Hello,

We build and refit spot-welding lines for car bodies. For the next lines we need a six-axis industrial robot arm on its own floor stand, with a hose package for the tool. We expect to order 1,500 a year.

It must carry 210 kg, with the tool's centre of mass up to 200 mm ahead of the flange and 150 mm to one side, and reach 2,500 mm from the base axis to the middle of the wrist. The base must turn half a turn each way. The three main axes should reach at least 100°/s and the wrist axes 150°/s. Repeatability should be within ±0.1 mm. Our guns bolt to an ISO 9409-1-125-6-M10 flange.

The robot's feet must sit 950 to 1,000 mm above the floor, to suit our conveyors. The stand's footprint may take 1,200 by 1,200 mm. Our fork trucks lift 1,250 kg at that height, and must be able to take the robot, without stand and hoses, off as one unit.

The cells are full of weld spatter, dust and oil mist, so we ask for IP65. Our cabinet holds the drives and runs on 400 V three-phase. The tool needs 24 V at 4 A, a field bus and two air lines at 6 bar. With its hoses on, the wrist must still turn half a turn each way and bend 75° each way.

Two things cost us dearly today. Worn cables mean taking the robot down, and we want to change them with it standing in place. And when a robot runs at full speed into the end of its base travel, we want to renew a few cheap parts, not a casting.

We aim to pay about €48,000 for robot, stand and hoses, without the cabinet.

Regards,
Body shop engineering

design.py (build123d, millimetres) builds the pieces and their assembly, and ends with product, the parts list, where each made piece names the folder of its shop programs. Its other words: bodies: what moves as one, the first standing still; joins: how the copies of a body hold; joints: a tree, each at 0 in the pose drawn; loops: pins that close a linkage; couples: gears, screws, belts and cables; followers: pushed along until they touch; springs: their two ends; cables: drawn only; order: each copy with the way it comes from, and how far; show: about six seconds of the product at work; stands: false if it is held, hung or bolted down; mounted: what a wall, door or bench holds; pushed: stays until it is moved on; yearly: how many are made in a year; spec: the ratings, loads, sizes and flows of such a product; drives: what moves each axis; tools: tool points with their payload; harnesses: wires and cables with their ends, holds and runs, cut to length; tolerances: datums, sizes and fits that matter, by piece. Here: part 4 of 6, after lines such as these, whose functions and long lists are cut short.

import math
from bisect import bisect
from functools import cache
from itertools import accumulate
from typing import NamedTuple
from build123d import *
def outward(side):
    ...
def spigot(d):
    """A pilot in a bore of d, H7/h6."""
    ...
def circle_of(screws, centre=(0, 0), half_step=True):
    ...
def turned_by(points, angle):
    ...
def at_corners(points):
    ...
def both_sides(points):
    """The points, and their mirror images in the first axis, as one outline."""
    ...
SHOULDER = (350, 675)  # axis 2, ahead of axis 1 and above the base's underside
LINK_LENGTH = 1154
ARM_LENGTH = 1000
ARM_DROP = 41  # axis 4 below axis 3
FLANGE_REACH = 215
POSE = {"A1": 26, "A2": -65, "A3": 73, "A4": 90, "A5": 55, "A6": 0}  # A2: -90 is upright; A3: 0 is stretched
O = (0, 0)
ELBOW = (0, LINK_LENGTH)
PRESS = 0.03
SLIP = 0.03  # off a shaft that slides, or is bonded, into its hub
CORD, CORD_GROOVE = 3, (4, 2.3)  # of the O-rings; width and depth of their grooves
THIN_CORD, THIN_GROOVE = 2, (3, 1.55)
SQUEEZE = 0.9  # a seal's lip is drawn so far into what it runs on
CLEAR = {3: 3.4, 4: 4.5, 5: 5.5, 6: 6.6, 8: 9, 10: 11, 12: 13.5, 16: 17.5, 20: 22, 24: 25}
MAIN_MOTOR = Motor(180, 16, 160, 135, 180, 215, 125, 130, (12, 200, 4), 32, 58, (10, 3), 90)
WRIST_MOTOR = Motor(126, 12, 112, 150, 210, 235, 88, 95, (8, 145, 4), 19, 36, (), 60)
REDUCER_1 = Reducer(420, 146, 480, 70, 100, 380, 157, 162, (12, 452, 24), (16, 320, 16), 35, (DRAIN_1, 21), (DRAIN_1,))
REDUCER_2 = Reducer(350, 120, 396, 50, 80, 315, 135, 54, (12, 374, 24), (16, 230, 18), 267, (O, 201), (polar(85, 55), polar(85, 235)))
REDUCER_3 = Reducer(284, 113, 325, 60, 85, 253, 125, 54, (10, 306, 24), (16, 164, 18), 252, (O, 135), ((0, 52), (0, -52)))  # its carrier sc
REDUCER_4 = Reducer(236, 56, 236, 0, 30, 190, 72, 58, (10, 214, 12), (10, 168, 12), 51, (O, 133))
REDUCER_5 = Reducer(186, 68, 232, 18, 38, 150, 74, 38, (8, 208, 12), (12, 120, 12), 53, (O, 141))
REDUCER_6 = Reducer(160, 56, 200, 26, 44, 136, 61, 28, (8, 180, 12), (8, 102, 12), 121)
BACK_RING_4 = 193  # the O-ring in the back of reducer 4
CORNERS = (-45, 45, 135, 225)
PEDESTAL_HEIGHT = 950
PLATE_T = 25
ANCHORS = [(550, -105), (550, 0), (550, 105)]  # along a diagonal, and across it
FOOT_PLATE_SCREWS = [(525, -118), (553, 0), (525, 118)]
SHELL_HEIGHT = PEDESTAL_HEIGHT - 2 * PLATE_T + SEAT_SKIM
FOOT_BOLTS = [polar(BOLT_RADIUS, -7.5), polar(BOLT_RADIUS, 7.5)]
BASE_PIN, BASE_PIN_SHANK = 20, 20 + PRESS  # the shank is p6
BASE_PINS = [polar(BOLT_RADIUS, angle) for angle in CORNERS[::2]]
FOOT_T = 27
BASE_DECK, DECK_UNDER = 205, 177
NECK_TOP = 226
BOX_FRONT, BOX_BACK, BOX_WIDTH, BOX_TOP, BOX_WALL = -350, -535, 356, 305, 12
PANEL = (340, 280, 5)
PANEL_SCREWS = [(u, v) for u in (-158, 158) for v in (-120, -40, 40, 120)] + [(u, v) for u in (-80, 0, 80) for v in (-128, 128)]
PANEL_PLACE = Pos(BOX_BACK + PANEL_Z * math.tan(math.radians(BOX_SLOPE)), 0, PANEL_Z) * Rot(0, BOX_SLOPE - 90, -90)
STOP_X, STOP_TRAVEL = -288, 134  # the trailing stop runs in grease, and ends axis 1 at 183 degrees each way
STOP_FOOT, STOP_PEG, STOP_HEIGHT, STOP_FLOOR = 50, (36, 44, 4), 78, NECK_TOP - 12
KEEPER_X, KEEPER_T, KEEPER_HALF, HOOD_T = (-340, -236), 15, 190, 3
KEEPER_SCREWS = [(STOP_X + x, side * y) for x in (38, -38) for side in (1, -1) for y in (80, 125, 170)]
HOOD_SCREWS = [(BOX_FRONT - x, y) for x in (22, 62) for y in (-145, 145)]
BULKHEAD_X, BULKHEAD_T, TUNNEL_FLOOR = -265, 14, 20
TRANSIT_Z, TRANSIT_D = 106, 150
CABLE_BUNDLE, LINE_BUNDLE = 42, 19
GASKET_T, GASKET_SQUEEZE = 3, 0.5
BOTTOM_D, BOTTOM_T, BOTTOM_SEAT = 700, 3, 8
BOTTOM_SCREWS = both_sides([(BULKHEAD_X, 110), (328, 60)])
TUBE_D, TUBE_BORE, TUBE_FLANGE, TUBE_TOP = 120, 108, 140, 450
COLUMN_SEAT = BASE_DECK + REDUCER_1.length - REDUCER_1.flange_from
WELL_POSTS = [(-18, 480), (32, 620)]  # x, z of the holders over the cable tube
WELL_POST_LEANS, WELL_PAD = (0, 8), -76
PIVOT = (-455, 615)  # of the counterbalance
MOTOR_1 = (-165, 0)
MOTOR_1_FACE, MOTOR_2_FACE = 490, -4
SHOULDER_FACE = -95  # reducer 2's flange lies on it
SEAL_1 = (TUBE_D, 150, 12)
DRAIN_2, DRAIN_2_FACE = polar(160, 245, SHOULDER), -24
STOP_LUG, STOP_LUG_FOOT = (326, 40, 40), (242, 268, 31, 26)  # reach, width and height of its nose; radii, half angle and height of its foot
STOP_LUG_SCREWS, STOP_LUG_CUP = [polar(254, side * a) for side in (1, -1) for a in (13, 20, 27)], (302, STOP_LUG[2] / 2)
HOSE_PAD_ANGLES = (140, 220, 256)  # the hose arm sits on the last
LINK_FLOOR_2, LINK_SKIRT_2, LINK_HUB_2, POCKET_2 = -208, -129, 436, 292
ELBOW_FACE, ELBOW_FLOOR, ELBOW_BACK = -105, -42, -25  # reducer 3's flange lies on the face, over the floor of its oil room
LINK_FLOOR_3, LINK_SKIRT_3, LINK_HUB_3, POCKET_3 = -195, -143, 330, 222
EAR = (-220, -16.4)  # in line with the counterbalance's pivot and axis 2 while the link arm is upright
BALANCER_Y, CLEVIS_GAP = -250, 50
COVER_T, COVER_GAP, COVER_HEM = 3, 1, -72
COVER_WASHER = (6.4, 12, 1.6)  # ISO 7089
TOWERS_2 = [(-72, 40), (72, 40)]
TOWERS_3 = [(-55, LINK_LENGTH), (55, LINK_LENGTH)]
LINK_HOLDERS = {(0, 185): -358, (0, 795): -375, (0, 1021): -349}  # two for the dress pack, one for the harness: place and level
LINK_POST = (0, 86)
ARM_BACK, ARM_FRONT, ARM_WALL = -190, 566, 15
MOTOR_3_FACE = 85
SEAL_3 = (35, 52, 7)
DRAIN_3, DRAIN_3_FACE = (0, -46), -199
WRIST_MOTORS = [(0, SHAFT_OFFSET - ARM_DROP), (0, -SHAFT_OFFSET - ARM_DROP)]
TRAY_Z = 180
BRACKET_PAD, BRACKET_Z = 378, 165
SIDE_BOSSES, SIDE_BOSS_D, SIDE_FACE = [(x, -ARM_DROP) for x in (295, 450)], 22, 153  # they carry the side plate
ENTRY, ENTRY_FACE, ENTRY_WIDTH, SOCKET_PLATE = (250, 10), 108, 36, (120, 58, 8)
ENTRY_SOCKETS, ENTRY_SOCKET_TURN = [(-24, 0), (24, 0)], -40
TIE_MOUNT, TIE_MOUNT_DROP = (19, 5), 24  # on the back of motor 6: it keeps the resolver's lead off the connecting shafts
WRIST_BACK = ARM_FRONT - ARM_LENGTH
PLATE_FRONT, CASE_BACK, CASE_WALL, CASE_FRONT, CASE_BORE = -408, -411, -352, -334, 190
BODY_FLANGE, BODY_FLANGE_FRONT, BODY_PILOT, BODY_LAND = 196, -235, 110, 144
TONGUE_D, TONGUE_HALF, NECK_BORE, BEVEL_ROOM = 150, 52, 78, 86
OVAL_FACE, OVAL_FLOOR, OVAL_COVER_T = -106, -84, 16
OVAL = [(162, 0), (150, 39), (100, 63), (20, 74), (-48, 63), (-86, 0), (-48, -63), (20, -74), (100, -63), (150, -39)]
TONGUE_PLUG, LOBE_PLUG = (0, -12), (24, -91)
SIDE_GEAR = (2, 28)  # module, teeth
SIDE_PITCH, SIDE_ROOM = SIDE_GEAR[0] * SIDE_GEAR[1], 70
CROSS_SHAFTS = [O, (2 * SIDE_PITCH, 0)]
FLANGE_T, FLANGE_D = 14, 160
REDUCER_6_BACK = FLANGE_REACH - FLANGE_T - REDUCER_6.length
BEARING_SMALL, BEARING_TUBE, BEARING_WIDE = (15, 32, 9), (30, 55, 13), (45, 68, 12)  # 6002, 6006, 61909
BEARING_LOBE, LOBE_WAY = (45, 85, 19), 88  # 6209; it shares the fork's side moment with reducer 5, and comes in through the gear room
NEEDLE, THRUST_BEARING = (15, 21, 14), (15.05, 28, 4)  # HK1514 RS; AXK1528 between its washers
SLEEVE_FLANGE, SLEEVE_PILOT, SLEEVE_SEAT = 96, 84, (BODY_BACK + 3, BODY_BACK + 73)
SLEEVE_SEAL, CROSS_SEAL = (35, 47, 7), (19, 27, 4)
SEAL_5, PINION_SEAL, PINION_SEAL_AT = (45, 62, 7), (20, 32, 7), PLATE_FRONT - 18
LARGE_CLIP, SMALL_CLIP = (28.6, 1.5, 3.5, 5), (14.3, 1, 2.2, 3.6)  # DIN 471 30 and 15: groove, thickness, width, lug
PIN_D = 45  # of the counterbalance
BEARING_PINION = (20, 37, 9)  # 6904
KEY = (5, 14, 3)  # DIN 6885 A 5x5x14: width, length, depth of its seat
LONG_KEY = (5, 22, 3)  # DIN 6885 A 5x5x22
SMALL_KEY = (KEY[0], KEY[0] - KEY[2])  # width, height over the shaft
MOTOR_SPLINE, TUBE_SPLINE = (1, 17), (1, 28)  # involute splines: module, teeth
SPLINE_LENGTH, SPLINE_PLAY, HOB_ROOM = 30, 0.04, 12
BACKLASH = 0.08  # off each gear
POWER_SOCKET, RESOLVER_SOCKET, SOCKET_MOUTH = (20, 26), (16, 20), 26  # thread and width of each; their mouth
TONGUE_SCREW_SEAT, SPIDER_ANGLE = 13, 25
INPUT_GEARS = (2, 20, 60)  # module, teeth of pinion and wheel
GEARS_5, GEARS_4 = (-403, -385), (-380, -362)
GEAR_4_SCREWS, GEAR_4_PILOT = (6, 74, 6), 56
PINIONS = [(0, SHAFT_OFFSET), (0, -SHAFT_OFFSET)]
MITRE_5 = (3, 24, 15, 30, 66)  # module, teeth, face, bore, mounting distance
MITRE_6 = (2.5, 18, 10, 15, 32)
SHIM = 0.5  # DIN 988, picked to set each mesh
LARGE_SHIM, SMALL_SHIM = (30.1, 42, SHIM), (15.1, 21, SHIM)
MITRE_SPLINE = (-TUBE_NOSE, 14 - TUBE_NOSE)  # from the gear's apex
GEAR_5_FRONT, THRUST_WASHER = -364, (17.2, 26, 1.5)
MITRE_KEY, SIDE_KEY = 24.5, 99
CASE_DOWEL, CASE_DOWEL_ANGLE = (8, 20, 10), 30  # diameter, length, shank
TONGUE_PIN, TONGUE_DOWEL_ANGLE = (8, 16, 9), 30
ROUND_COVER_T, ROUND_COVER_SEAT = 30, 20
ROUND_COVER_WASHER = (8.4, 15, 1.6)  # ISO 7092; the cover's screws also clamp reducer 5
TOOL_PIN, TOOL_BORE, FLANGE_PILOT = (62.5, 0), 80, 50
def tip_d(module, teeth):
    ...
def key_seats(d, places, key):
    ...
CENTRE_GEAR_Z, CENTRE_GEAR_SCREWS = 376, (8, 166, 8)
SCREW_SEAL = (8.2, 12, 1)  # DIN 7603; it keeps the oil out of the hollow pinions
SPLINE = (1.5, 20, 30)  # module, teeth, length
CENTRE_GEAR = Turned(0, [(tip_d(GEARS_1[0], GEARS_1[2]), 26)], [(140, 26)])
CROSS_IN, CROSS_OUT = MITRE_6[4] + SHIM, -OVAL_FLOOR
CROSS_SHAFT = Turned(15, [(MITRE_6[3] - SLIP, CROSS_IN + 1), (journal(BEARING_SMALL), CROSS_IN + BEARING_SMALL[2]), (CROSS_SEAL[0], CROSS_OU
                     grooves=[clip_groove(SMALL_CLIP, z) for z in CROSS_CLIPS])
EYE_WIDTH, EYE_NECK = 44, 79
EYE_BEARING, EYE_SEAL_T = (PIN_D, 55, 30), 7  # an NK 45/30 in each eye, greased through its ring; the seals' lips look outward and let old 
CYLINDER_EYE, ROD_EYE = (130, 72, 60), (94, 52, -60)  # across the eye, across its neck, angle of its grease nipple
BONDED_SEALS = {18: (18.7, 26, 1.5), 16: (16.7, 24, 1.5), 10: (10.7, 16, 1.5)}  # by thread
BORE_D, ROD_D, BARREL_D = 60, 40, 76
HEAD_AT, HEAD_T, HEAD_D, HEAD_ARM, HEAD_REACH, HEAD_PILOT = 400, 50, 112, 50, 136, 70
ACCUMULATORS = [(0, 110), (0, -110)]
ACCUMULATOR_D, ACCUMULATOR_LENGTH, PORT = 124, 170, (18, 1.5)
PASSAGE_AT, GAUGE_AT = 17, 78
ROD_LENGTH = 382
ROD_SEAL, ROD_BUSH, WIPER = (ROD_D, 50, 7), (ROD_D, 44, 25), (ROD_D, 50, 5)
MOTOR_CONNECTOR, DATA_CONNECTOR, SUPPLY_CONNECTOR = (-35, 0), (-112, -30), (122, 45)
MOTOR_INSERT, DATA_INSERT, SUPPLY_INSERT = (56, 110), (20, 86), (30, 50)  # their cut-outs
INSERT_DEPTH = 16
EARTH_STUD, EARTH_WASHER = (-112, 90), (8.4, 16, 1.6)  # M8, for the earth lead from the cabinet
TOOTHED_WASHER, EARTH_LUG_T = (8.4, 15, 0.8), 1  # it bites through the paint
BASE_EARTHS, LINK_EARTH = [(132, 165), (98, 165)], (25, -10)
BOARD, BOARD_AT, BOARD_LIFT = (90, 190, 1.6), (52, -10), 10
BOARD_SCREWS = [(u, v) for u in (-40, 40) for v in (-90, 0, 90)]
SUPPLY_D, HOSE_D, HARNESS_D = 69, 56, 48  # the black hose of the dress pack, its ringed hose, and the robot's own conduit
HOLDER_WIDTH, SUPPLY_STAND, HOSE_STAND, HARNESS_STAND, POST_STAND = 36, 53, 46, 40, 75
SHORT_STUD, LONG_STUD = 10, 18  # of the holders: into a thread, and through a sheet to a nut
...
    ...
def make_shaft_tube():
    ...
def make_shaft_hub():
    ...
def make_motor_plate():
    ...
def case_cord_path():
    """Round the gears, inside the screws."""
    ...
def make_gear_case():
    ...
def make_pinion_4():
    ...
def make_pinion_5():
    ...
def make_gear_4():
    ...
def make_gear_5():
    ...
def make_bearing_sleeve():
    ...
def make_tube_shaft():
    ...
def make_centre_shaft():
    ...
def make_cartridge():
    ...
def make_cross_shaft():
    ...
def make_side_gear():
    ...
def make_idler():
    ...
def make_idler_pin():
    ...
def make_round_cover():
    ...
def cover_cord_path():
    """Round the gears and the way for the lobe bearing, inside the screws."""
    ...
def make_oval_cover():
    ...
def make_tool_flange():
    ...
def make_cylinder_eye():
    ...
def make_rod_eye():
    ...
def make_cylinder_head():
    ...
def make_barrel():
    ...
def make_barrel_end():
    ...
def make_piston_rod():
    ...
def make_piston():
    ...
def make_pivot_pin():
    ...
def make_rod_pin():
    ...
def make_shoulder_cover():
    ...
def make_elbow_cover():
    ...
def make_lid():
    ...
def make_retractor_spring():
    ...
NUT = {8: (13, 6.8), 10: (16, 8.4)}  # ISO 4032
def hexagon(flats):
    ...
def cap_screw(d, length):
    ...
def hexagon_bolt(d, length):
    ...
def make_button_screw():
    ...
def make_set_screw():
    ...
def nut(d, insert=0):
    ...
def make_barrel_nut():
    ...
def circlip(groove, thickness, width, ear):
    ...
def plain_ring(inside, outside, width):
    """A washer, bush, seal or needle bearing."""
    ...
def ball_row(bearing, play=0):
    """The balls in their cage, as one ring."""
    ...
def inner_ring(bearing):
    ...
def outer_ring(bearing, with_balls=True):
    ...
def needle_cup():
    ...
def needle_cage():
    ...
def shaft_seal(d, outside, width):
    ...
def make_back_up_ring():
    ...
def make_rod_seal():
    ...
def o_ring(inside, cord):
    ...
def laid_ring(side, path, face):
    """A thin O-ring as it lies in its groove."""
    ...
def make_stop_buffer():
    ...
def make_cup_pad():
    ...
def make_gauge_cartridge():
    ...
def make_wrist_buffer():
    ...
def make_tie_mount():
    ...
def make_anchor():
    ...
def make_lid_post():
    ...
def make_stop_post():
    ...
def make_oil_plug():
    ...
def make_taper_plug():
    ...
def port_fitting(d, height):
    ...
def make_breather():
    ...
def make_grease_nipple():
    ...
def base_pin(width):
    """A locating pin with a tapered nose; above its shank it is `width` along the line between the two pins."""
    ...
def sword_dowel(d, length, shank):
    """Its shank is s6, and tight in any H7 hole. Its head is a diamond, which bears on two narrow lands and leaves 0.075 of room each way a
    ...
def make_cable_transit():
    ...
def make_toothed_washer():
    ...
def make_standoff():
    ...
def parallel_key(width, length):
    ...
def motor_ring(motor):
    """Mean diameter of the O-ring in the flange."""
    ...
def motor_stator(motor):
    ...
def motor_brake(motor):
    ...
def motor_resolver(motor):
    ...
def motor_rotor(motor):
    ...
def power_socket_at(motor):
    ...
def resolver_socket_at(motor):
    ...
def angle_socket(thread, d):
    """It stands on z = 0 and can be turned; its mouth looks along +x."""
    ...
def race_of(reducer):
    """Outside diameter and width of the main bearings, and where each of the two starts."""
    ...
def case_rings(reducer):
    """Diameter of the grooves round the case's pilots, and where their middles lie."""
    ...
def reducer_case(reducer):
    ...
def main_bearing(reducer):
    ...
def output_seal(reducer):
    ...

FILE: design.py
def reducer_carrier(reducer):
    race, width, (first, second) = race_of(reducer)
    thread, end = reducer.carrier_screws[0], reducer.length
    with BuildPart() as carrier:  # with its crankshafts and lobed discs
        pad("Z", discs([O], race - 26), 2, reducer.case_length)
        pad("Z", discs([O], race - 16), 2, first - 0.03)
        pad("Z", discs([O], race - 16), second + width + 0.03, reducer.case_length + 1)
        pad("Z", discs([O], spigot(reducer.carrier)), reducer.case_length + 1, end)
        bore("Z", [O], reducer.hollow, 0, end - 12 * (reducer is REDUCER_6) - 20 * (reducer is REDUCER_1))
        bore("Z", [O], reducer.hollow + 9, end / 2 - 5.05, end / 2 + 5.05)
        if reducer.face_ring:
            ring_groove(*reducer.face_ring, end, 1)
        if reducer.ports:
            bore("Z", reducer.ports, 12, 0, end)
        if reducer is REDUCER_5:
            pad("Z", discs([O], spigot(BEVEL_ROOM)) - discs([O], BEVEL_ROOM - 8), end, end + 4)
            bore("Z", [O], LARGE_SHIM[1] + 3, end + TONGUE_HALF - MITRE_5[4] - 2, end)
            bore("Z", TONGUE_SCREWS, CLEAR[thread], 0, end)
            bore("Z", TONGUE_SCREWS, 19, 0, TONGUE_SCREW_SEAT)
            bore("Z", [TONGUE_DOWEL], TONGUE_PIN[0], end - TONGUE_PIN[2], end)
        else:
            bore("Z", circle_of(reducer.carrier_screws), thread, end - carrier_thread(reducer), end)
        if reducer is REDUCER_1:
            bore("Z", [O], TUBE_D + 2, 0, end)
        if reducer is REDUCER_4:
            bore("Z", [O], BODY_PILOT, end - 5, end)
            pad("Z", discs([O], BODY_PILOT) - discs([O], SLEEVE_FLANGE), end - 5.5, end, CUT)
            machine(GAUGE_NOTCH, gauge_place(4))
        if reducer is REDUCER_6:
            bore("Z", [O], FLANGE_PILOT, end - 4, end)
    return carrier.part


def carrier_thread(reducer):
    return 14.5 if reducer is REDUCER_4 else 2 * reducer.carrier_screws[0]

def reducer_input(reducer):
    middle = reducer.length / 2
    with BuildPart() as shaft:
        pad("Z", discs([O], reducer.hollow + 8), middle - 5, middle + 5)
        core = discs([O], reducer.hollow - 0.05)
        if reducer is REDUCER_1:
            pad("Z", core, -2, 130)
            pad("Z", discs([O], 190), -14, -1)
            pad("Z", discs([O], CENTRE_GEAR.inside[0][0] - 2 * SLIP), -22, -14)
            bore("Z", [O], TUBE_D + 6, -22, 130)
            bore("Z", circle_of(CENTRE_GEAR_SCREWS), 8, -14, -2)
        elif reducer is REDUCER_4:
            face = GEARS_4[1] - CASE_FRONT
            pad("Z", core, face, 60)
            pad("Z", discs([O], 90), face, face + 12)
            pad("Z", discs([O], GEAR_4_PILOT - 2 * SLIP), face - 6, face)
            bore("Z", [O], 46, face - 6, 60)
            bore("Z", circle_of(GEAR_4_SCREWS), 6, face, face + 12)
        elif reducer is REDUCER_5:
            apex = reducer.length + TONGUE_HALF
            shoulder = apex - MITRE_5[4] - SHIM
            pad("Z", core, 4, shoulder)
            pad("Z", discs([O], 20), -4, 4)
            pad("Z", discs([O], MITRE_5[3] - SLIP), shoulder, apex - MITRE_SPLINE[0])
            cut_teeth(*TUBE_SPLINE, apex - MITRE_SPLINE[1] - 2, apex - MITRE_SPLINE[0], SPLINE_PLAY)
        elif reducer is REDUCER_6:
            shoulder = CROSS_SHAFTS[1][0] + CROSS_IN - REDUCER_6_BACK
            pad("Z", core, shoulder, 46)
            pad("Z", discs([O], MITRE_6[3] - SLIP), shoulder - CROSS_IN + CROSS_SHAFT.start, shoulder)
            machine(key_seats(MITRE_6[3], [shoulder - CROSS_IN + MITRE_KEY], KEY))
        else:  # a splined sun sleeve
            pad("Z", core, 45, 100)
            bore("Z", [O], tip_d(*SPLINE[:2]) + 0.3, 45, 100)
            tooth = pad("Z", tooth_gap(*SPLINE[:2], 0) - discs([O], SPLINE[0] * (SPLINE[1] - 1)), 45, 100, Mode.PRIVATE)
            with PolarLocations(0, SPLINE[1], 180 / SPLINE[1]):
                add(tooth)
    return shaft.part


@cache
def mitre_gear(module, teeth, face, d, mounting, splined=False):
    """Apex at the origin, back at z = mounting; a tooth lies on +x."""
    heel, lean = module * teeth / math.sqrt(2), math.sqrt(0.5)
    toe = 1 - face / heel

    def on_back_cone(height, scale=1):
        return ((heel + height) * lean * scale, (heel - height) * lean * scale)

    rim = [on_back_cone(-1.6 * module, toe), on_back_cone(module, toe), on_back_cone(module), on_back_cone(-1.6 * module)]
    hub = d / 2 + 5
    gap = both_sides([(r * math.cos(a) - heel, r * math.sin(a)) for r, a in flank(module, teeth / lean, 2 * BACKLASH)])
    ends = [Wire.make_polygon([(on_back_cone(h, s)[0], v * s, on_back_cone(h, s)[1]) for h, v in gap]) for s in (toe - 0.03, 1.03)]
    with BuildPart() as gear:
        spun("Z", [(d / 2, rim[0][1]), *rim, (hub, rim[-1][1] + 1), (hub, mounting), (d / 2, mounting)])
        pad("Z", discs([O], module * (teeth + 1)), 0, mounting, Mode.INTERSECT)  # the tips are turned off
        with PolarLocations(0, teeth, 180 / teeth):
            add(Solid.make_loft(ends, ruled=True), mode=CUT)
        if splined:
            pad("Z", discs([O], d + 2), *MITRE_SPLINE)
            pad("Z", outline(spline_hole(*TUBE_SPLINE)), *MITRE_SPLINE, CUT)
        else:
            keyway(d, SMALL_KEY, 0, mounting)
    return gear.part


def make_accumulator():
    radius, neck = ACCUMULATOR_D / 2, 24
    with BuildPart() as vessel:
        with BuildSketch(Plane.XZ):
            with Locations((0, neck + ACCUMULATOR_LENGTH / 2)):
                Ellipse(radius, ACCUMULATOR_LENGTH / 2)
                Rectangle(ACCUMULATOR_D + 3, 6)  # the weld round its middle
            split(bisect_by=Plane.YZ)
        revolve(axis=Axis.Z)
        pad("Z", hexagon(36), 0, neck + 8)
        pad("Z", discs([O], 30), neck + ACCUMULATOR_LENGTH - 8, neck + ACCUMULATOR_LENGTH + 10)  # gas valve
        pad("Z", discs([O], PORT[0]), -12, 0)
        bore("Z", [O], 10, -12, neck)
    return vessel.part


def make_pressure_gauge():
    with BuildPart() as gauge:
        pad("Z", discs([O], 10), -10, 0)
        pad("Z", hexagon(17), 0, 12)
        pad("Z", discs([O], 52), 12, 36)
        bore("Z", [O], 46, 34, 36)
    return gauge.part


def panel_connector(size, hood, gland):
    """A bulkhead housing with its insert, and the hood latched on."""
    width, height = size
    with BuildPart() as connector:
        pad("Z", centred(width + 10, height + 34, 4), 0, 5)
        pad("Z", centred(width, height, 3), -PANEL[2] - INSERT_DEPTH, 0)
        pad("Z", centred(width + 8, height + 10, 6), 5, hood)
        fillet(connector.edges().group_by(Axis.Z)[-1], 5)
        pad("Y", discs([(0, hood - gland / 2 - 6)], gland), -height / 2 - 8, 0)
        bore("Z", [(0, side * (height / 2 + 12)) for side in (1, -1)], CLEAR[4], 0, 5)
    return connector.part


@cache
def holder(d, stand, stud=SHORT_STUD):
    """A hinged conduit clamp on an M10 stud; the hose runs along x."""
    with BuildPart() as clamp:
        pad("X", discs([(0, stand)], d + 20), -HOLDER_WIDTH / 2, HOLDER_WIDTH / 2)
        chamfer(clamp.edges().filter_by(GeomType.CIRCLE), 4)
        pad("Z", discs([O], 26), 0, stand)
        pad("Z", discs([O], 10), -stud, 0)
        pad("Z", centred(20, 16, 3), stand, stand + d / 2 + 14)  # its latch
        bore("X", [(0, stand)], d, -HOLDER_WIDTH, HOLDER_WIDTH)
    return clamp.part


def trumpet(d, stand, mouth, length):
    """A holder with a flared mouth, over which the hose bends."""
    root = 4 - HOLDER_WIDTH / 2
    with BuildPart() as clamp:
        add(holder(d, stand, LONG_STUD))
        with BuildSketch(Plane.XY.offset(stand)):
            with BuildLine():
                inside = TangentArc((root - 8, d / 2), (-length, mouth / 2 - 4), tangent=(-1, 0))
                outside = TangentArc((root, d / 2 + 8), (5 - length, mouth / 2), tangent=(-1, 0))
                Polyline(inside @ 0, (root, d / 2), outside @ 0)
                Polyline(inside @ 1, (-length, mouth / 2), outside @ 1)
            make_face()
        revolve(axis=Axis((0, 0, stand), ALONG["X"]))
    return clamp.part


def make_outlet_guide():
    d, start, end = OUTLET_COLLAR
    centre, way = [(0, HOSE_STAND)], HOSE_D + 0.6
    with BuildPart() as guide:
        pad("X", discs(centre, d) - discs(centre, way), start, end)
        fillet(guide.edges().group_by(Axis.X)[-1], 4)
        pad("X", discs(centre, way + 6) - discs(centre, way), 0, start)
        add(holder(way, HOSE_STAND, LONG_STUD))
    return guide.part


def along_bend(straight, radius, run):
    """A place so far along a hose that rises along z, and then bends toward +x."""
    return Pos(radius, 0, min(run, straight)) * Rot(0, math.degrees(max(run - straight, 0) / radius), 0) * Pos(-radius, 0, 0)


def plug_sleeve():
    return along_bend(PLUG_NUT, PLUG_BEND, PLUG_NUT + PLUG_BEND * math.radians(PLUG_ANGLE))


def make_hose_plug():
    d, _, length = PLUG_THREAD
    with BuildPart() as plug:  # the elbow swivels in its nut
        pad("Z", discs([O], d), -length, 0)
        pad("Z", hexagon(PLUG_D - 2), 0, PLUG_NUT)
        revolve(level_plane("Z", PLUG_NUT) * discs([O], PLUG_D - 6), Axis((PLUG_BEND, 0, PLUG_NUT), ALONG["Y"]), PLUG_ANGLE)
        extrude(plug_sleeve() * discs([O], PLUG_D), PLUG_SLEEVE)
    return plug.part


def make_ringed_hose():
    start, end = RINGED_HOSE
    crest, points = HOSE_D / 2, []
    for z in [*range(250, 345, 32), *range(408, 640, 32), *range(660, 780, FINE_RIBS[0])]:
        deep = 5 if z < 650 else FINE_RIBS[1]
        points += [(crest, z - deep), (crest - deep, z), (crest, z + deep)]
    with BuildPart() as hose:
        spun("Z", [(crest - HOSE_WALL, start), (crest, start), *points, (crest, end), (crest - HOSE_WALL, end)])
    return hose.part


def make_wrist_hose():
    crest, (pitch, deep) = HOSE_D / 2, FINE_RIBS
    wall = discs([O], HOSE_D) - discs([O], HOSE_D - 2 * HOSE_WALL)
    with BuildPart() as hose:
        pad("Z", wall, 0, WRIST_HOSE_STRAIGHT)
        revolve(level_plane("Z", WRIST_HOSE_STRAIGHT) * wall, Axis((WRIST_HOSE_BEND, 0, WRIST_HOSE_STRAIGHT), ALONG["Y"]), math.degrees((WRIST_HOSE - WRIST_HOSE_STRAIGHT) / WRIST_HOSE_BEND))
        groove = spun("Z", [(crest + 1, -deep - 1), (crest - deep, 0), (crest + 1, deep + 1)], mode=Mode.PRIVATE)
        add([along_bend(WRIST_HOSE_STRAIGHT, WRIST_HOSE_BEND, run) * groove for run in range(WRIST_HOSE - pitch // 2, 30, -pitch)], mode=CUT)
    return hose.part


def make_cable_star():
    with BuildPart() as star:
        pad("Z", discs([O], HOSE_D), -STAR_LENGTH - 3, 0)
        pad("Z", discs([O], HOSE_D - 2 * HOSE_WALL), 0, STAR_LENGTH)
        bore("Z", [O], HARNESS_D, -STAR_LENGTH - 3, -3)
        bore("Z", [O], LINE_BUNDLE, -3, STAR_LENGTH)
    return star.part


def make_hose_end():
    with BuildPart() as end:
        pad("X", discs([O], HOSE_D), -HOLDER_WIDTH / 2 - 4, HOSE_END)
        chamfer(end.edges().group_by(Axis.X)[-1], 3)
        pad("X", discs([O], HOSE_D + 6), HOLDER_WIDTH / 2, HOLDER_WIDTH / 2 + 4)
        pad("X", discs(TOOL_PORTS, PORT_D), HOSE_END, HOSE_END + PORT_HEIGHT)
        bore("X", TOOL_PORTS, 8, HOSE_END, HOSE_END + PORT_HEIGHT)
        bore("X", TOOL_PORTS[2:], 6, -HOLDER_WIDTH, HOSE_END)
    return end.part


def make_wear_ring():
    with BuildPart() as ring:
        pad("Z", discs([O], RING_D), -22, 22)
        fillet(ring.edges().filter_by(GeomType.CIRCLE), 3)
        bore("Z", [O], HOSE_D, -22, 22)
        pad("Z", oblong(0, RING_D, -1, 1), -22, 22, CUT)
        bore("Y", [RING_SCREW], 4, -14, 0)
        bore("Y", [RING_SCREW], CLEAR[4], 0, RING_SCREW_SEAT)
        bore("Y", [RING_SCREW], 7.5, RING_SCREW_SEAT, RING_D)
    return ring.part


def make_junction_box():
    x0, x1, y0, z0, z1 = JUNCTION
    with BuildPart() as box:
        pad("Y", oblong(x0, x1, z0, z1, 4), y0, SIDE_FACE)
        pad("Z", discs(PORTS_IN, PORT_D), z1, z1 + PORT_HEIGHT)
        bore("Y", [HOSE_PLUG], PLUG_THREAD[0], SIDE_FACE - PLUG_THREAD[2], SIDE_FACE)
        bore("Y", JUNCTION_SCREWS, 6, SIDE_FACE - 14, SIDE_FACE)
    return box.part


# ---- Where everything stands
def in_groove(centre, face, way=1):
    """The place of an O-ring that lies on the floor of its groove."""
    return Pos(*centre, face - way * (CORD_GROOVE[1] - CORD / 2))


BASE = Pos(0, 0, PEDESTAL_HEIGHT + PLATE_T)
COLUMN = BASE * Rot(0, 0, POSE["A1"])
LINK_ARM = COLUMN * Pos(SHOULDER[0], 0, SHOULDER[1]) * Rot(0, POSE["A2"] + 90, 0)
FOREARM = LINK_ARM * Pos(0, 0, LINK_LENGTH) * Rot(0, POSE["A3"] - 90, 0)
WRIST_CASE = FOREARM * Pos(ARM_LENGTH, 0, -ARM_DROP)
WRIST = WRIST_CASE * Rot(POSE["A4"], 0, 0)
SWING = WRIST * Rot(0, POSE["A5"], 0)
FLANGE = SWING * Rot(POSE["A6"], 0, 0)
PANEL_AT = BASE * PANEL_PLACE * Pos(0, 0, GASKET_T - GASKET_SQUEEZE)
BOARD_FRAME = PANEL_AT * on("-Z", BOARD_AT, -BOARD_LIFT)
EAR_AT = [a + b for a, b in zip(SHOULDER, turned_by([EAR], -POSE["A2"] - 90)[0])]
SPAN = math.dist(PIVOT, EAR_AT)
CYLINDER = COLUMN * Pos(PIVOT[0], BALANCER_Y, PIVOT[1]) * Rot(0, -math.degrees(math.atan2(EAR_AT[1] - PIVOT[1], EAR_AT[0] - PIVOT[0])), 0)
HEAD = CYLINDER * on("+X", O, HEAD_AT)
ROD_AT = CYLINDER * on("+X", O, SPAN - EYE_NECK - ROD_LENGTH)
EYES = [CYLINDER * on("-Y"), CYLINDER * on("-Y", (SPAN, 0), 0, 180)]
NIPPLES = [at * Rot(0, 0, angle) * on("+X", O, across / 2) for at, (across, _, angle) in zip(EYES, (CYLINDER_EYE, ROD_EYE))]
ACCUMULATOR_PORTS = [HEAD * on("-Z", p) for p in ACCUMULATORS]
END_PORTS = [HEAD * on(side, (0, PASSAGE_AT), outward(side) * HEAD_REACH) for side in ("+Y", "-Y")]
GAUGE_PORT = HEAD * on("+X", (GAUGE_AT, PASSAGE_AT), HEAD_ARM / 2)
ON_SEAL = Pos(0, 0, BONDED_SEALS[10][2])
MOTORS = [
    COLUMN * on("-Z", MOTOR_1, MOTOR_1_FACE, -90),
    COLUMN * on("-Y", SHOULDER, MOTOR_2_FACE, -90),
    FOREARM * on("-Y", O, MOTOR_3_FACE, 90),
    *[FOREARM * on("+X", p, ARM_BACK) for p in WRIST_MOTORS],
    WRIST_CASE * on("+X", O, WRIST_BACK, 180),
]
MOTOR_SIZES = 3 * [MAIN_MOTOR] + 3 * [WRIST_MOTOR]
PINION_PHASE = 180 / INPUT_GEARS[1]
ROTORS = [motor * Rot(0, 0, turn) for motor, turn in zip(MOTORS, (90, 90, -90, PINION_PHASE, PINION_PHASE, POSE["A4"] - 180))]
RESOLVERS = [*MOTORS[:5], MOTORS[5] * Rot(0, 0, 180)]
POWER_SOCKETS = [at * on("+X", (0, power_socket_at(m)), m.body / 2, turn) for at, m, turn in zip(MOTORS, MOTOR_SIZES, (0, 180, 180, 90, 70, -90))]
RESOLVER_SOCKETS = [at * on("+X", (0, resolver_socket_at(m)), m.cap / 2, turn) for at, m, turn in zip(RESOLVERS, MOTOR_SIZES, (0, 180, 180, 0, 0, -90))]
AT_1 = on("-Z", O, BASE_DECK + REDUCER_1.length)
BACK_2, BACK_3 = SHOULDER_FACE + REDUCER_2.flange_from, ELBOW_FACE + REDUCER_3.flange_from
AT_4, AT_5, AT_6 = on("+X", O, CASE_FRONT), on("-Y", O, TONGUE_HALF + REDUCER_5.length), on("+X", O, REDUCER_6_BACK)
CASES = [COLUMN * AT_1, COLUMN * on("-Y", SHOULDER, BACK_2), FOREARM * on("-Y", O, BACK_3), WRIST_CASE * AT_4, SWING * AT_5, SWING * AT_6]
CARRIERS = [BASE * AT_1, LINK_ARM * on("-Y", O, BACK_2), LINK_ARM * on("-Y", ELBOW, BACK_3), WRIST * AT_4, WRIST * AT_5, FLANGE * AT_6]
PINION_AT = [WRIST_CASE * on("+X", p, 0, PINION_PHASE) for p in PINIONS]
SHAFT_AT = [FOREARM * on("+X", p, 0, PINION_PHASE) for p in WRIST_MOTORS]
MITRE_PHASE = 180 / MITRE_6[1]
SIDE_PHASE = MITRE_PHASE + POSE["A5"]
CROSS_AT = [SWING * on("-Y", p, 0, SIDE_PHASE) for p in CROSS_SHAFTS]
IDLER_AT = SWING * on("-Y", (SIDE_PITCH, 0), 0, 180 / SIDE_GEAR[1] - SIDE_PHASE)
INPUT_6 = SWING * on("+X", O, CROSS_SHAFTS[1][0], MITRE_PHASE - SIDE_PHASE)
TOOL_AT = FLANGE * on("+X", O, FLANGE_REACH - FLANGE_T)
CLAMP_AT = TOOL_AT * on("+Z", O, -2, -90)
HOLDER_ARM_AT = CLAMP_AT * on("-Z", O, 0, -90)
HOSE_ARM_AT = COLUMN * Rot(0, 0, HOSE_PAD_ANGLES[-1])
COVER_SCREWS = [LINK_ARM * on("-Y", p, floor - COVER_T) for towers, floor in ((TOWERS_2, LINK_FLOOR_2), (TOWERS_3, LINK_FLOOR_3)) for p in towers]
ROUND_COVER_SCREWS = [CASES[4] * on("-Z", p, REDUCER_5.flange_from - ROUND_COVER_SEAT) for p in circle_of(REDUCER_5.case_screws)]
TRAY = FOREARM * Pos(0, 0, TRAY_Z)
ENTRY_AT = FOREARM * on("+Y", ENTRY, ENTRY_FACE)
SOCKET_PLATE_AT = ENTRY_AT * Pos(0, 0, GASKET_T - GASKET_SQUEEZE)
ARM_SOCKETS = [SOCKET_PLATE_AT * on("+Z", p, SOCKET_PLATE[2], ENTRY_SOCKET_TURN) for p in ENTRY_SOCKETS]
TIE_MOUNT_AT = RESOLVERS[5] * on("-Z", (0, -TIE_MOUNT_DROP), -WRIST_MOTOR.length)
PLUG_AT = FOREARM * on("+Y", HOSE_PLUG, SIDE_FACE + SIDE_T, 90)
RETRACTOR = FOREARM * on("+X", (OUTLET[1], HOSE_Z))
WRIST_HOSE_AT = RETRACTOR * on("+Z", O, RINGED_HOSE[1], -WRIST_HOSE_DROOP)
HOSE_TIP = WRIST_HOSE_AT * along_bend(WRIST_HOSE_STRAIGHT, WRIST_HOSE_BEND, WRIST_HOSE)
ON_TAIL = [COLUMN * seat for seat in tail_seats()]
ON_HOSE_ARM = [HOSE_ARM_AT * on("+Z", (r, 0), HOSE_ARM_TOP, 90) for r in HOSE_ARM_HOLDERS]
ON_LINK = [LINK_ARM * on("-Y", p, level, 90) for p, level in LINK_HOLDERS.items()]
ON_BRACKET = [FOREARM * on("-Z", p, BRACKET_Z, -90) for p in BRACKET_HOLDERS]
ON_TRAY = [TRAY * on("+Z", INLET, TRAY_T, 180), *[TRAY * on("-Z", p, 0, angle) for p, angle in zip(TRAY_HOLDERS, TRAY_HOLDER_ANGLES)]]
UNDER_SHEET = on("-Z", O, -TRAY_T)  # a holder's nut
TRANSIT_AT = BASE * Pos(BULKHEAD_X, 0, TRANSIT_Z)
OUTLET_AT = TRAY * on("+Z", OUTLET, TRAY_T)
EARTH_AT = PANEL_AT * on("+Z", EARTH_STUD, PANEL[2])
EARTH_POINTS = [PANEL_AT * on("-Z", EARTH_STUD), *[BASE * on("-X", p, BULKHEAD_X - BULKHEAD_T / 2) for p in BASE_EARTHS], LINK_ARM * on("-Y", LINK_EARTH, LINK_FLOOR_2)]
ON_LUG = Pos(0, 0, TOOTHED_WASHER[2] + EARTH_LUG_T)
POSTS = [*[COLUMN * on("+Y", p, WELL_PAD, -90 - lean) for p, lean in zip(WELL_POSTS, WELL_POST_LEANS)], LINK_ARM * on("-Y", LINK_POST, LINK_FLOOR_2, 90)]
TOOL_HOLDER = HOLDER_ARM_AT * on("+X", (0, HOLDER_SETBACK), HOLDER_ARM_TOP, -90)
STOP_LUG_AT = COLUMN * on("-Z", O, COLUMN_SEAT)
CUPS = [STOP_LUG_AT * on(side, STOP_LUG_CUP, outward(side) * STOP_LUG[1] / 2) for side in ("+Y", "-Y")]
BUFFERS = [*[LINK_ARM * place for place in link_buffers()], *[FOREARM * place for place in arm_buffers()]]
GAUGES = [BASE * gauge_place(1), COLUMN * gauge_place(2, SHOULDER), FOREARM * gauge_place(3), CASES[3] * gauge_place(4), WRIST * gauge_place(5)]
DRAINS = [
    COLUMN * on("+Y", DRAIN_2, DRAIN_2_FACE),
    FOREARM * on("-Z", DRAIN_3, DRAIN_3_FACE),
    *[frame * on(side, p, outward(side) * (level - 1)) for frame, p, level in ((WRIST, TONGUE_PLUG, TONGUE_D / 2), (SWING, LOBE_PLUG, OVAL[3][1])) for side in ("+Z", "-Z")],
]

if __name__ == "__main__":
    floor_plate = make_floor_plate()
    pedestal_shell = make_pedestal_shell()
    top_plate = make_top_plate()
    anchor = make_anchor()
    foot_plate = make_foot_plate()
    foot_plate_screw = hexagon_bolt(16, 45)
    locating_pin = base_pin(BASE_PIN)
    sword_pin = base_pin(8)
    base = make_base()
    foot_washer = plain_ring(25, 44, 4)
    foot_bolt = hexagon_bolt(24, 55)
    cable_tube = make_cable_tube()
    tube_o_ring = o_ring(TUBE_D - 3, 3)
    trailing_stop = make_trailing_stop()
    stop_keeper = make_stop_keeper()
    keeper_screw = hexagon_bolt(12, 30)
    stop_hood = make_stop_hood()
    hood_screw = make_button_screw()
    bottom_sheet = make_bottom_sheet()
    bottom_screw = make_button_screw()
    connector_panel = make_connector_panel()
    panel_gasket = make_panel_gasket()
    cable_transit = make_cable_transit()
    panel_screw = cap_screw(6, 20)
    motor_connector = panel_connector(MOTOR_INSERT, 70, 40)
    data_connector = panel_connector(DATA_INSERT, 44, 20)
    supply_connector = panel_connector(SUPPLY_INSERT, 30, 16)
    connector_screw = cap_screw(4, 10)
    earth_bolt = hexagon_bolt(8, 30)
    earth_nut = nut(8)
    earth_washer = plain_ring(*EARTH_WASHER)
    toothed_washer = make_toothed_washer()
    earth_screw = cap_screw(8, 16)
    standoff = make_standoff()
    converter_board = make_converter_board()
    board_screw = cap_screw(3, 6)
    column = make_column()
    link_arm = make_link_arm()
    arm = make_arm()
    wrist_body = make_wrist_body()
    swing_housing = make_swing_housing()
    reducer_1_case = reducer_case(REDUCER_1)
    reducer_1_bearing = main_bearing(REDUCER_1)
    reducer_1_seal = output_seal(REDUCER_1)
    reducer_1_carrier = reducer_carrier(REDUCER_1)
    reducer_1_input = reducer_input(REDUCER_1)
    case_o_ring_1 = o_ring(case_rings(REDUCER_1)[0], CORD)
    carrier_o_ring_1 = o_ring(REDUCER_1.face_ring[1] - CORD, CORD)
    reducer_2_case = reducer_case(REDUCER_2)
    reducer_2_bearing = main_bearing(REDUCER_2)
    reducer_2_seal = output_seal(REDUCER_2)
    reducer_2_carrier = reducer_carrier(REDUCER_2)
    reducer_2_input = reducer_input(REDUCER_2)
    case_o_ring_2 = o_ring(case_rings(REDUCER_2)[0], CORD)
    carrier_o_ring_2 = o_ring(REDUCER_2.face_ring[1] - CORD, CORD)
    reducer_3_case = reducer_case(REDUCER_3)
    reducer_3_bearing = main_bearing(REDUCER_3)
    reducer_3_seal = output_seal(REDUCER_3)
    reducer_3_carrier = reducer_carrier(REDUCER_3)
    reducer_3_input = reducer_input(REDUCER_3)
    case_o_ring_3 = o_ring(case_rings(REDUCER_3)[0], CORD)
    carrier_o_ring_3 = o_ring(REDUCER_3.face_ring[1] - CORD, CORD)
    reducer_4_case = reducer_case(REDUCER_4)
    reducer_4_bearing = main_bearing(REDUCER_4)
    reducer_4_seal = output_seal(REDUCER_4)
    reducer_4_carrier = reducer_carrier(REDUCER_4)
    reducer_4_input = reducer_input(REDUCER_4)
    case_o_ring_4 = o_ring(BACK_RING_4 - CORD, CORD)
    carrier_o_ring_4 = o_ring(REDUCER_4.face_ring[1] - CORD, CORD)
    reducer_5_case = reducer_case(REDUCER_5)
    reducer_5_bearing = main_bearing(REDUCER_5)
    reducer_5_seal = output_seal(REDUCER_5)
    reducer_5_carrier = reducer_carrier(REDUCER_5)
    reducer_5_input = reducer_input(REDUCER_5)
    case_o_ring_5 = o_ring(case_rings(REDUCER_5)[0], CORD)
    carrier_o_ring_5 = o_ring(REDUCER_5.face_ring[1] - CORD, CORD)
    reducer_6_case = reducer_case(REDUCER_6)
    reducer_6_bearing = main_bearing(REDUCER_6)
    reducer_6_seal = output_seal(REDUCER_6)
    reducer_6_carrier = reducer_carrier(REDUCER_6)
    reducer_6_input = reducer_input(REDUCER_6)
    case_o_ring_6 = o_ring(case_rings(REDUCER_6)[0], CORD)
    main_stator = motor_stator(MAIN_MOTOR)
    main_brake = motor_brake(MAIN_MOTOR)
    main_resolver = motor_resolver(MAIN_MOTOR)
    main_rotor = motor_rotor(MAIN_MOTOR)
    main_motor_o_ring = o_ring(motor_ring(MAIN_MOTOR) - CORD, CORD)
    wrist_stator = motor_stator(WRIST_MOTOR)
    wrist_brake = motor_brake(WRIST_MOTOR)
    wrist_resolver = motor_resolver(WRIST_MOTOR)
    wrist_rotor = motor_rotor(WRIST_MOTOR)
    wrist_motor_o_ring = o_ring(motor_ring(WRIST_MOTOR) - CORD, CORD)
    power_socket = angle_socket(*POWER_SOCKET)
    resolver_socket = angle_socket(*RESOLVER_SOCKET)
    main_motor_screw = cap_screw(12, 35)
    wrist_motor_screw = cap_screw(8, 25)
    base_screw = cap_screw(16, 55)
    column_screw = cap_screw(12, 50)
    centre_gear = make_centre_gear()
    centre_gear_screw = cap_screw(8, 35)
    tube_seal = shaft_seal(*SEAL_1)
    pinion_1 = make_pinion_1()
    input_shaft_2 = make_input_shaft_2()
    input_shaft_3 = make_input_shaft_3()
    pinion_screw = cap_screw(8, 70)
    pinion_screw_washer = plain_ring(*SCREW_SEAL)
    shoulder_case_screw = cap_screw(12, 50)
    shoulder_screw = cap_screw(16, 55)
    elbow_case_screw = cap_screw(10, 55)
    elbow_screw = cap_screw(16, 50)
    elbow_seal = shaft_seal(*SEAL_3)
    oil_plug = make_oil_plug()
    taper_plug = make_taper_plug()
    filling_coupling = port_fitting(18, 30)
    burst_plug = port_fitting(14, 12)
    stop_lug = make_stop_lug()
    stop_lug_screw = cap_screw(12, 50)
    crush_cup = make_crush_cup()
    cup_screw = cap_screw(8, 20)
    cup_pad = make_cup_pad()
    gauge_cartridge = make_gauge_cartridge()
    stop_buffer = make_stop_buffer()
    shoulder_cover = make_shoulder_cover()
    elbow_cover = make_elbow_cover()
    cover_washer = plain_ring(*COVER_WASHER)
    cover_screw = cap_screw(6, 16)
    pivot_pin = make_pivot_pin()
    retainer = make_retainer()
    retainer_screw = cap_screw(12, 25)
    rod_pin = make_rod_pin()
    rod_pin_screw = cap_screw(6, 20)
    cylinder_eye = make_cylinder_eye()
    rod_eye = make_rod_eye()
    eye_bearing = plain_ring(PIN_D, EYE_BEARING[1] + PRESS, EYE_BEARING[2])
    eye_seal = shaft_seal(*EYE_BEARING[:2], EYE_SEAL_T)
    barrel_end = make_barrel_end()
    barrel = make_barrel()
    barrel_o_ring = o_ring(HEAD_PILOT - 3, 2)
    back_up_ring = make_back_up_ring()
    barrel_nut = make_barrel_nut()
    breather = make_breather()
    grease_nipple = make_grease_nipple()
    accumulator_washer = plain_ring(*BONDED_SEALS[18])
    port_washer = plain_ring(*BONDED_SEALS[16])
    gauge_washer = plain_ring(*BONDED_SEALS[10])
    cylinder_head = make_cylinder_head()
    rod_seal = make_rod_seal()
    rod_wiper = shaft_seal(*WIPER)
    guide_bush = plain_ring(ROD_D, ROD_BUSH[1] + 2 * PRESS, ROD_BUSH[2])
    head_screw = cap_screw(10, 65)
    accumulator = make_accumulator()
    pressure_gauge = make_pressure_gauge()
    piston_rod = make_piston_rod()
    piston = make_piston()
    piston_o_ring = o_ring(ROD_D - 3, THIN_CORD)

    piston_seal = plain_ring(BORE_D - 10, BORE_D + 2 * SQUEEZE, 8)
    shaft_tube = make_shaft_tube()
    shaft_hub = make_shaft_hub()
    hub_screw = make_set_screw()
    motor_plate = make_motor_plate()
    gear_case = make_gear_case()
    gear_case_o_ring = laid_ring("-Z", case_cord_path(), CASE_BACK)
    pinion_seal = shaft_seal(*PINION_SEAL)
    wrist_screw = cap_screw(10, 160)
    gear_case_screw = cap_screw(10, 120)
    case_dowel = sword_dowel(*CASE_DOWEL)
    pinion_4 = make_pinion_4()
    pinion_5 = make_pinion_5()
    long_key = parallel_key(*LONG_KEY[:2])
    pinion_bearing_inner_ring = inner_ring(BEARING_PINION)
    pinion_bearing_outer_ring = outer_ring(BEARING_PINION, with_balls=False)
    pinion_bearing_balls = ball_row(BEARING_PINION, -0.02)
    nose_bearing_inner_ring = inner_ring(BEARING_SMALL)
    nose_bearing_outer_ring = outer_ring(BEARING_SMALL)
    gear_4 = make_gear_4()
    gear_4_screw = cap_screw(6, 20)
    gear_5 = make_gear_5()
    wide_bearing_inner_ring = inner_ring(BEARING_WIDE)
    wide_bearing_outer_ring = outer_ring(BEARING_WIDE)
    lobe_bearing_inner_ring = inner_ring(BEARING_LOBE)
    lobe_bearing_outer_ring = outer_ring(BEARING_LOBE)
    bearing_sleeve = make_bearing_sleeve()
    tube_shaft = make_tube_shaft()
    tube_bearing_inner_ring = inner_ring(BEARING_TUBE)
    tube_bearing_outer_ring = outer_ring(BEARING_TUBE)
    large_circlip = circlip(*LARGE_CLIP)
    centre_shaft = make_centre_shaft()
    thrust_washer = plain_ring(*THRUST_WASHER)
    thrust_bearing = plain_ring(*THRUST_BEARING)
    large_shim = plain_ring(*LARGE_SHIM)
    small_shim = plain_ring(*SMALL_SHIM)
    sleeve_seal = shaft_seal(*SLEEVE_SEAL)
    cross_seal = shaft_seal(*CROSS_SEAL)
    needle_bearing_cup = needle_cup()
    needle_bearing_cage = needle_cage()
    large_mitre_gear = mitre_gear(*MITRE_5, splined=True)
    small_mitre_gear = mitre_gear(*MITRE_6)
    key = parallel_key(*KEY[:2])
    wrist_body_screw = cap_screw(10, 40)
    tongue_dowel = sword_dowel(*TONGUE_PIN)
    tongue_screw = cap_screw(12, 80)
    round_cover = make_round_cover()
    round_cover_washer = plain_ring(*ROUND_COVER_WASHER)
    round_cover_screw = cap_screw(8, 55)
    cartridge = make_cartridge()
    cross_shaft = make_cross_shaft()
    cross_bearing_inner_ring = inner_ring(BEARING_SMALL)
    cross_bearing_outer_ring = outer_ring(BEARING_SMALL)
    small_circlip = circlip(*SMALL_CLIP)
    lobe_seal = shaft_seal(*SEAL_5)
    wrist_buffer = make_wrist_buffer()
    side_gear = make_side_gear()
    idler_pin = make_idler_pin()
    idler = make_idler()
    oval_cover = make_oval_cover()
    oval_cover_o_ring = laid_ring("+Y", cover_cord_path(), OVAL_FACE)
    oval_cover_screw = cap_screw(6, 20)
    nose_screw = cap_screw(8, 30)
    tool_flange = make_tool_flange()
    flange_screw = cap_screw(8, 20)
    hose_arm = make_hose_arm()
    hose_arm_screw = cap_screw(8, 35)
    hose_arm_nut = nut(8)
    hose_holder = holder(SUPPLY_D, SUPPLY_STAND)
    harness_holder = holder(HARNESS_D, HARNESS_STAND)
    tray_holder = holder(HARNESS_D, HARNESS_STAND, LONG_STUD)
    bracket_holder = holder(SUPPLY_D, SUPPLY_STAND, LONG_STUD)
    harness_trumpet = trumpet(HARNESS_D, HARNESS_STAND, *HARNESS_TRUMPET)
    hose_trumpet = trumpet(SUPPLY_D, SUPPLY_STAND, *SUPPLY_TRUMPET)
    flange_holder = holder(HOSE_D, HOSE_STAND, LONG_STUD)
    holder_nut = nut(10, insert=3)
    harness_post = holder(HARNESS_D, POST_STAND)
    hose_post = holder(SUPPLY_D, POST_STAND)
    tie_mount = make_tie_mount()
    socket_gasket = make_socket_gasket()
    socket_plate = make_socket_plate()
    socket_plate_screw = cap_screw(5, 20)
    hose_bracket = make_hose_bracket()
    bracket_screw = cap_screw(8, 16)
    side_plate = make_side_plate()
    side_rail = make_side_rail()
    side_screw = cap_screw(8, 25)
    junction_box = make_junction_box()
    junction_screw = make_button_screw()
    hose_plug = make_hose_plug()
    tray = make_tray()
    tray_screw = cap_screw(8, 16)
    outlet_guide = make_outlet_guide()
    ringed_hose = make_ringed_hose()
    wrist_hose = make_wrist_hose()
    cable_star = make_cable_star()
    hose_end = make_hose_end()
    wear_ring = make_wear_ring()
    wear_ring_screw = cap_screw(4, 20)
    retractor_spring = make_retractor_spring()
    lid = make_lid()
    lid_post = make_lid_post()
    lid_screw = cap_screw(6, 12)
    stop_post = make_stop_post()
    stop_post_screw = cap_screw(6, 12)
    clamp_ring = make_clamp_ring()
    clamp_screw = cap_screw(6, 30)
    holder_arm = make_holder_arm()
    holder_arm_screw = cap_screw(6, 20)
    assembly = Compound(children=[
        Pos(0, 0, 0) * floor_plate,  # Floor plate-1
        *[on("+Z", O, PLATE_T, turn) * pedestal_shell for turn in (0, 180)],  # Pedestal shell
        Pos(0, 0, PLATE_T + SHELL_HEIGHT) * top_plate,  # Top plate-1
        *[on("+Z", p, PLATE_T) * anchor for p in at_corners(ANCHORS)],  # Anchor
        *[on("+Z", O, PEDESTAL_HEIGHT, turn) * foot_plate for turn in CORNERS],  # Foot plate
        *[BASE * on("+Z", p) * foot_plate_screw for p in at_corners(FOOT_PLATE_SCREWS)],  # Foot plate screw
        BASE * on("+Z", BASE_PINS[0], -PLATE_T) * locating_pin,  # Locating pin-1
        BASE * on("+Z", BASE_PINS[1], -PLATE_T, CORNERS[2]) * sword_pin,  # Sword pin-1
        BASE * base,  # Base-1
        *[BASE * on("+Z", p, FOOT_T) * foot_washer for p in at_corners(FOOT_BOLTS)],  # Foot washer
        *[BASE * on("+Z", p, FOOT_T + 4) * foot_bolt for p in at_corners(FOOT_BOLTS)],  # Foot bolt
        BASE * cable_tube,  # Cable tube-1
        BASE * Pos(0, 0, BASE_DECK + 10) * tube_o_ring,  # Tube O-ring-1
        BASE * on("+Z", (STOP_X, 0), STOP_FLOOR) * trailing_stop,  # Trailing stop-1
        BASE * Pos(0, 0, NECK_TOP) * stop_keeper,  # Stop keeper-1
        *[BASE * on("+Z", p, NECK_TOP + KEEPER_T) * keeper_screw for p in KEEPER_SCREWS],  # Keeper screw
        BASE * Pos(0, 0, BOX_TOP) * stop_hood,  # Stop hood-1
        *[BASE * on("+Z", p, BOX_TOP + HOOD_T) * hood_screw for p in HOOD_SCREWS],  # Hood screw
        BASE * Pos(0, 0, BOTTOM_SEAT - BOTTOM_T) * bottom_sheet,  # Bottom sheet-1
        *[BASE * on("-Z", p, BOTTOM_SEAT - BOTTOM_T) * bottom_screw for p in BOTTOM_SCREWS],  # Bottom screw
        TRANSIT_AT * cable_transit,  # Cable transit-1
        BASE * PANEL_PLACE * panel_gasket,  # Panel gasket-1
        PANEL_AT * connector_panel,  # Connector panel-1
        *[PANEL_AT * on("+Z", p, PANEL[2]) * panel_screw for p in PANEL_SCREWS],  # Panel screw
        PANEL_AT * on("+Z", MOTOR_CONNECTOR, PANEL[2]) * motor_connector,  # Motor connector-1
        PANEL_AT * on("+Z", DATA_CONNECTOR, PANEL[2]) * data_connector,  # Data connector-1
        PANEL_AT * on("+Z", SUPPLY_CONNECTOR, PANEL[2]) * supply_connector,  # Supply connector-1
        *[PANEL_AT * on("+Z", p, PANEL[2] + 5) * connector_screw for p in CONNECTOR_SCREWS],  # Connector screw
        *[place * toothed_washer for place in EARTH_POINTS[:3]],  # Toothed washer
        EARTH_POINTS[3] * toothed_washer,  # Toothed washer-4
        EARTH_POINTS[0] * ON_LUG * earth_bolt,  # Earth bolt-1
        *[place * ON_LUG * earth_screw for place in EARTH_POINTS[1:3]],  # Earth screw
        EARTH_POINTS[3] * ON_LUG * earth_screw,  # Earth screw-3
        *[EARTH_AT * Pos(0, 0, z) * earth_nut for z in (0, NUT[8][1] + 2 * EARTH_WASHER[2])],  # Earth nut
        *[EARTH_AT * Pos(0, 0, NUT[8][1] + z) * earth_washer for z in (0, EARTH_WASHER[2])],  # Earth washer
        *[PANEL_AT * on("-Z", p) * standoff for p in STANDOFFS],  # Standoff
        BOARD_FRAME * converter_board,  # Converter board-1
        *[BOARD_FRAME * on("+Z", p, BOARD[2]) * board_screw for p in BOARD_SCREWS],  # Board screw
        COLUMN * column,  # Column-1
        LINK_ARM * link_arm,  # Link arm-1
        FOREARM * arm,  # Arm-1
        WRIST * wrist_body,  # Wrist body-1
        SWING * swing_housing,  # Swing housing-1
        CASES[0] * reducer_1_case,  # Reducer 1 case-1
        *[CASES[0] * Pos(0, 0, z) * reducer_1_bearing for z in race_of(REDUCER_1)[2]],  # Reducer 1 bearing
        CASES[0] * on("-Z", O, REDUCER_1.case_length) * reducer_1_seal,  # Reducer 1 seal-1
        CARRIERS[0] * reducer_1_carrier,  # Reducer 1 carrier-1
        CASES[0] * reducer_1_input,  # Reducer 1 input-1
        *[CASES[0] * Pos(0, 0, z) * case_o_ring_1 for z in case_rings(REDUCER_1)[1]],  # Case O-ring 1
        CARRIERS[0] * in_groove(REDUCER_1.face_ring[0], REDUCER_1.length) * carrier_o_ring_1,  # Carrier O-ring 1-1
        CASES[1] * reducer_2_case,  # Reducer 2 case-1
        *[CASES[1] * Pos(0, 0, z) * reducer_2_bearing for z in race_of(REDUCER_2)[2]],  # Reducer 2 bearing
        CASES[1] * on("-Z", O, REDUCER_2.case_length) * reducer_2_seal,  # Reducer 2 seal-1
        CARRIERS[1] * reducer_2_carrier,  # Reducer 2 carrier-1
        CASES[1] * reducer_2_input,  # Reducer 2 input-1
        *[CASES[1] * Pos(0, 0, z) * case_o_ring_2 for z in case_rings(REDUCER_2)[1]],  # Case O-ring 2
        CARRIERS[1] * in_groove(REDUCER_2.face_ring[0], REDUCER_2.length) * carrier_o_ring_2,  # Carrier O-ring 2-1
        CASES[2] * reducer_3_case,  # Reducer 3 case-1
        *[CASES[2] * Pos(0, 0, z) * reducer_3_bearing for z in race_of(REDUCER_3)[2]],  # Reducer 3 bearing
        CASES[2] * on("-Z", O, REDUCER_3.case_length) * reducer_3_seal,  # Reducer 3 seal-1
        CARRIERS[2] * reducer_3_carrier,  # Reducer 3 carrier-1
        CASES[2] * reducer_3_input,  # Reducer 3 input-1
        *[CASES[2] * Pos(0, 0, z) * case_o_ring_3 for z in case_rings(REDUCER_3)[1]],  # Case O-ring 3
        CARRIERS[2] * in_groove(REDUCER_3.face_ring[0], REDUCER_3.length) * carrier_o_ring_3,  # Carrier O-ring 3-1
        CASES[3] * reducer_4_case,  # Reducer 4 case-1
        *[CASES[3] * Pos(0, 0, z) * reducer_4_bearing for z in race_of(REDUCER_4)[2]],  # Reducer 4 bearing
        CASES[3] * on("-Z", O, REDUCER_4.case_length) * reducer_4_seal,  # Reducer 4 seal-1
        CARRIERS[3] * reducer_4_carrier,  # Reducer 4 carrier-1
        CASES[3] * reducer_4_input,  # Reducer 4 input-1
        CASES[3] * in_groove(O, 0, -1) * case_o_ring_4,  # Case O-ring 4-1
        CARRIERS[3] * in_groove(REDUCER_4.face_ring[0], REDUCER_4.length) * carrier_o_ring_4,  # Carrier O-ring 4-1
        CASES[4] * reducer_5_case,  # Reducer 5 case-1
        *[CASES[4] * Pos(0, 0, z) * reducer_5_bearing for z in race_of(REDUCER_5)[2]],  # Reducer 5 bearing
        CASES[4] * on("-Z", O, REDUCER_5.case_length) * reducer_5_seal,  # Reducer 5 seal-1
        CARRIERS[4] * reducer_5_carrier,  # Reducer 5 carrier-1
        CARRIERS[4] * Rot(0, 0, -180 / MITRE_5[1]) * reducer_5_input,  # Reducer 5 input-1
        *[CASES[4] * Pos(0, 0, z) * case_o_ring_5 for z in case_rings(REDUCER_5)[1]],  # Case O-ring 5
        CARRIERS[4] * in_groove(REDUCER_5.face_ring[0], REDUCER_5.length) * carrier_o_ring_5,  # Carrier O-ring 5-1
        CASES[5] * reducer_6_case,  # Reducer 6 case-1
        *[CASES[5] * Pos(0, 0, z) * reducer_6_bearing for z in race_of(REDUCER_6)[2]],  # Reducer 6 bearing
        CASES[5] * on("-Z", O, REDUCER_6.case_length) * reducer_6_seal,  # Reducer 6 seal-1
        CARRIERS[5] * reducer_6_carrier,  # Reducer 6 carrier-1
        CASES[5] * Rot(0, 0, MITRE_PHASE - SIDE_PHASE) * reducer_6_input,  # Reducer 6 input-1
        *[CASES[5] * Pos(0, 0, z) * case_o_ring_6 for z in case_rings(REDUCER_6)[1]],  # Case O-ring 6
        MOTORS[0] * main_stator,  # Main stator-1
        MOTORS[1] * main_stator,  # Main stator-2
        MOTORS[2] * main_stator,  # Main stator-3
        MOTORS[0] * main_brake,  # Main brake-1
        MOTORS[1] * main_brake,  # Main brake-2
        MOTORS[2] * main_brake,  # Main brake-3
        RESOLVERS[0] * main_resolver,  # Main resolver-1
        RESOLVERS[1] * main_resolver,  # Main resolver-2
        RESOLVERS[2] * main_resolver,  # Main resolver-3
        ROTORS[0] * main_rotor,  # Main rotor-1
        ROTORS[1] * main_rotor,  # Main rotor-2
        ROTORS[2] * main_rotor,  # Main rotor-3
        MOTORS[0] * in_groove(O, 0) * main_motor_o_ring,  # Main motor O-ring-1
        MOTORS[1] * in_groove(O, 0) * main_motor_o_ring,  # Main motor O-ring-2
        MOTORS[2] * in_groove(O, 0) * main_motor_o_ring,  # Main motor O-ring-3
        MOTORS[3] * wrist_stator,  # Wrist stator-1
        MOTORS[4] * wrist_stator,  # Wrist stator-2
        MOTORS[5] * wrist_stator,  # Wrist stator-3
        MOTORS[3] * wrist_brake,  # Wrist brake-1
        MOTORS[4] * wrist_brake,  # Wrist brake-2
        MOTORS[5] * wrist_brake,  # Wrist brake-3
        RESOLVERS[3] * wrist_resolver,  # Wrist resolver-1
        RESOLVERS[4] * wrist_resolver,  # Wrist resolver-2
        RESOLVERS[5] * wrist_resolver,  # Wrist resolver-3
        ROTORS[3] * wrist_rotor,  # Wrist rotor-1
        ROTORS[4] * wrist_rotor,  # Wrist rotor-2
        ROTORS[5] * wrist_rotor,  # Wrist rotor-3
        MOTORS[3] * in_groove(O, 0) * wrist_motor_o_ring,  # Wrist motor O-ring-1
        MOTORS[4] * in_groove(O, 0) * wrist_motor_o_ring,  # Wrist motor O-ring-2
        MOTORS[5] * in_groove(O, 0) * wrist_motor_o_ring,  # Wrist motor O-ring-3
        *[place * power_socket for place in POWER_SOCKETS[:2]],  # Power socket
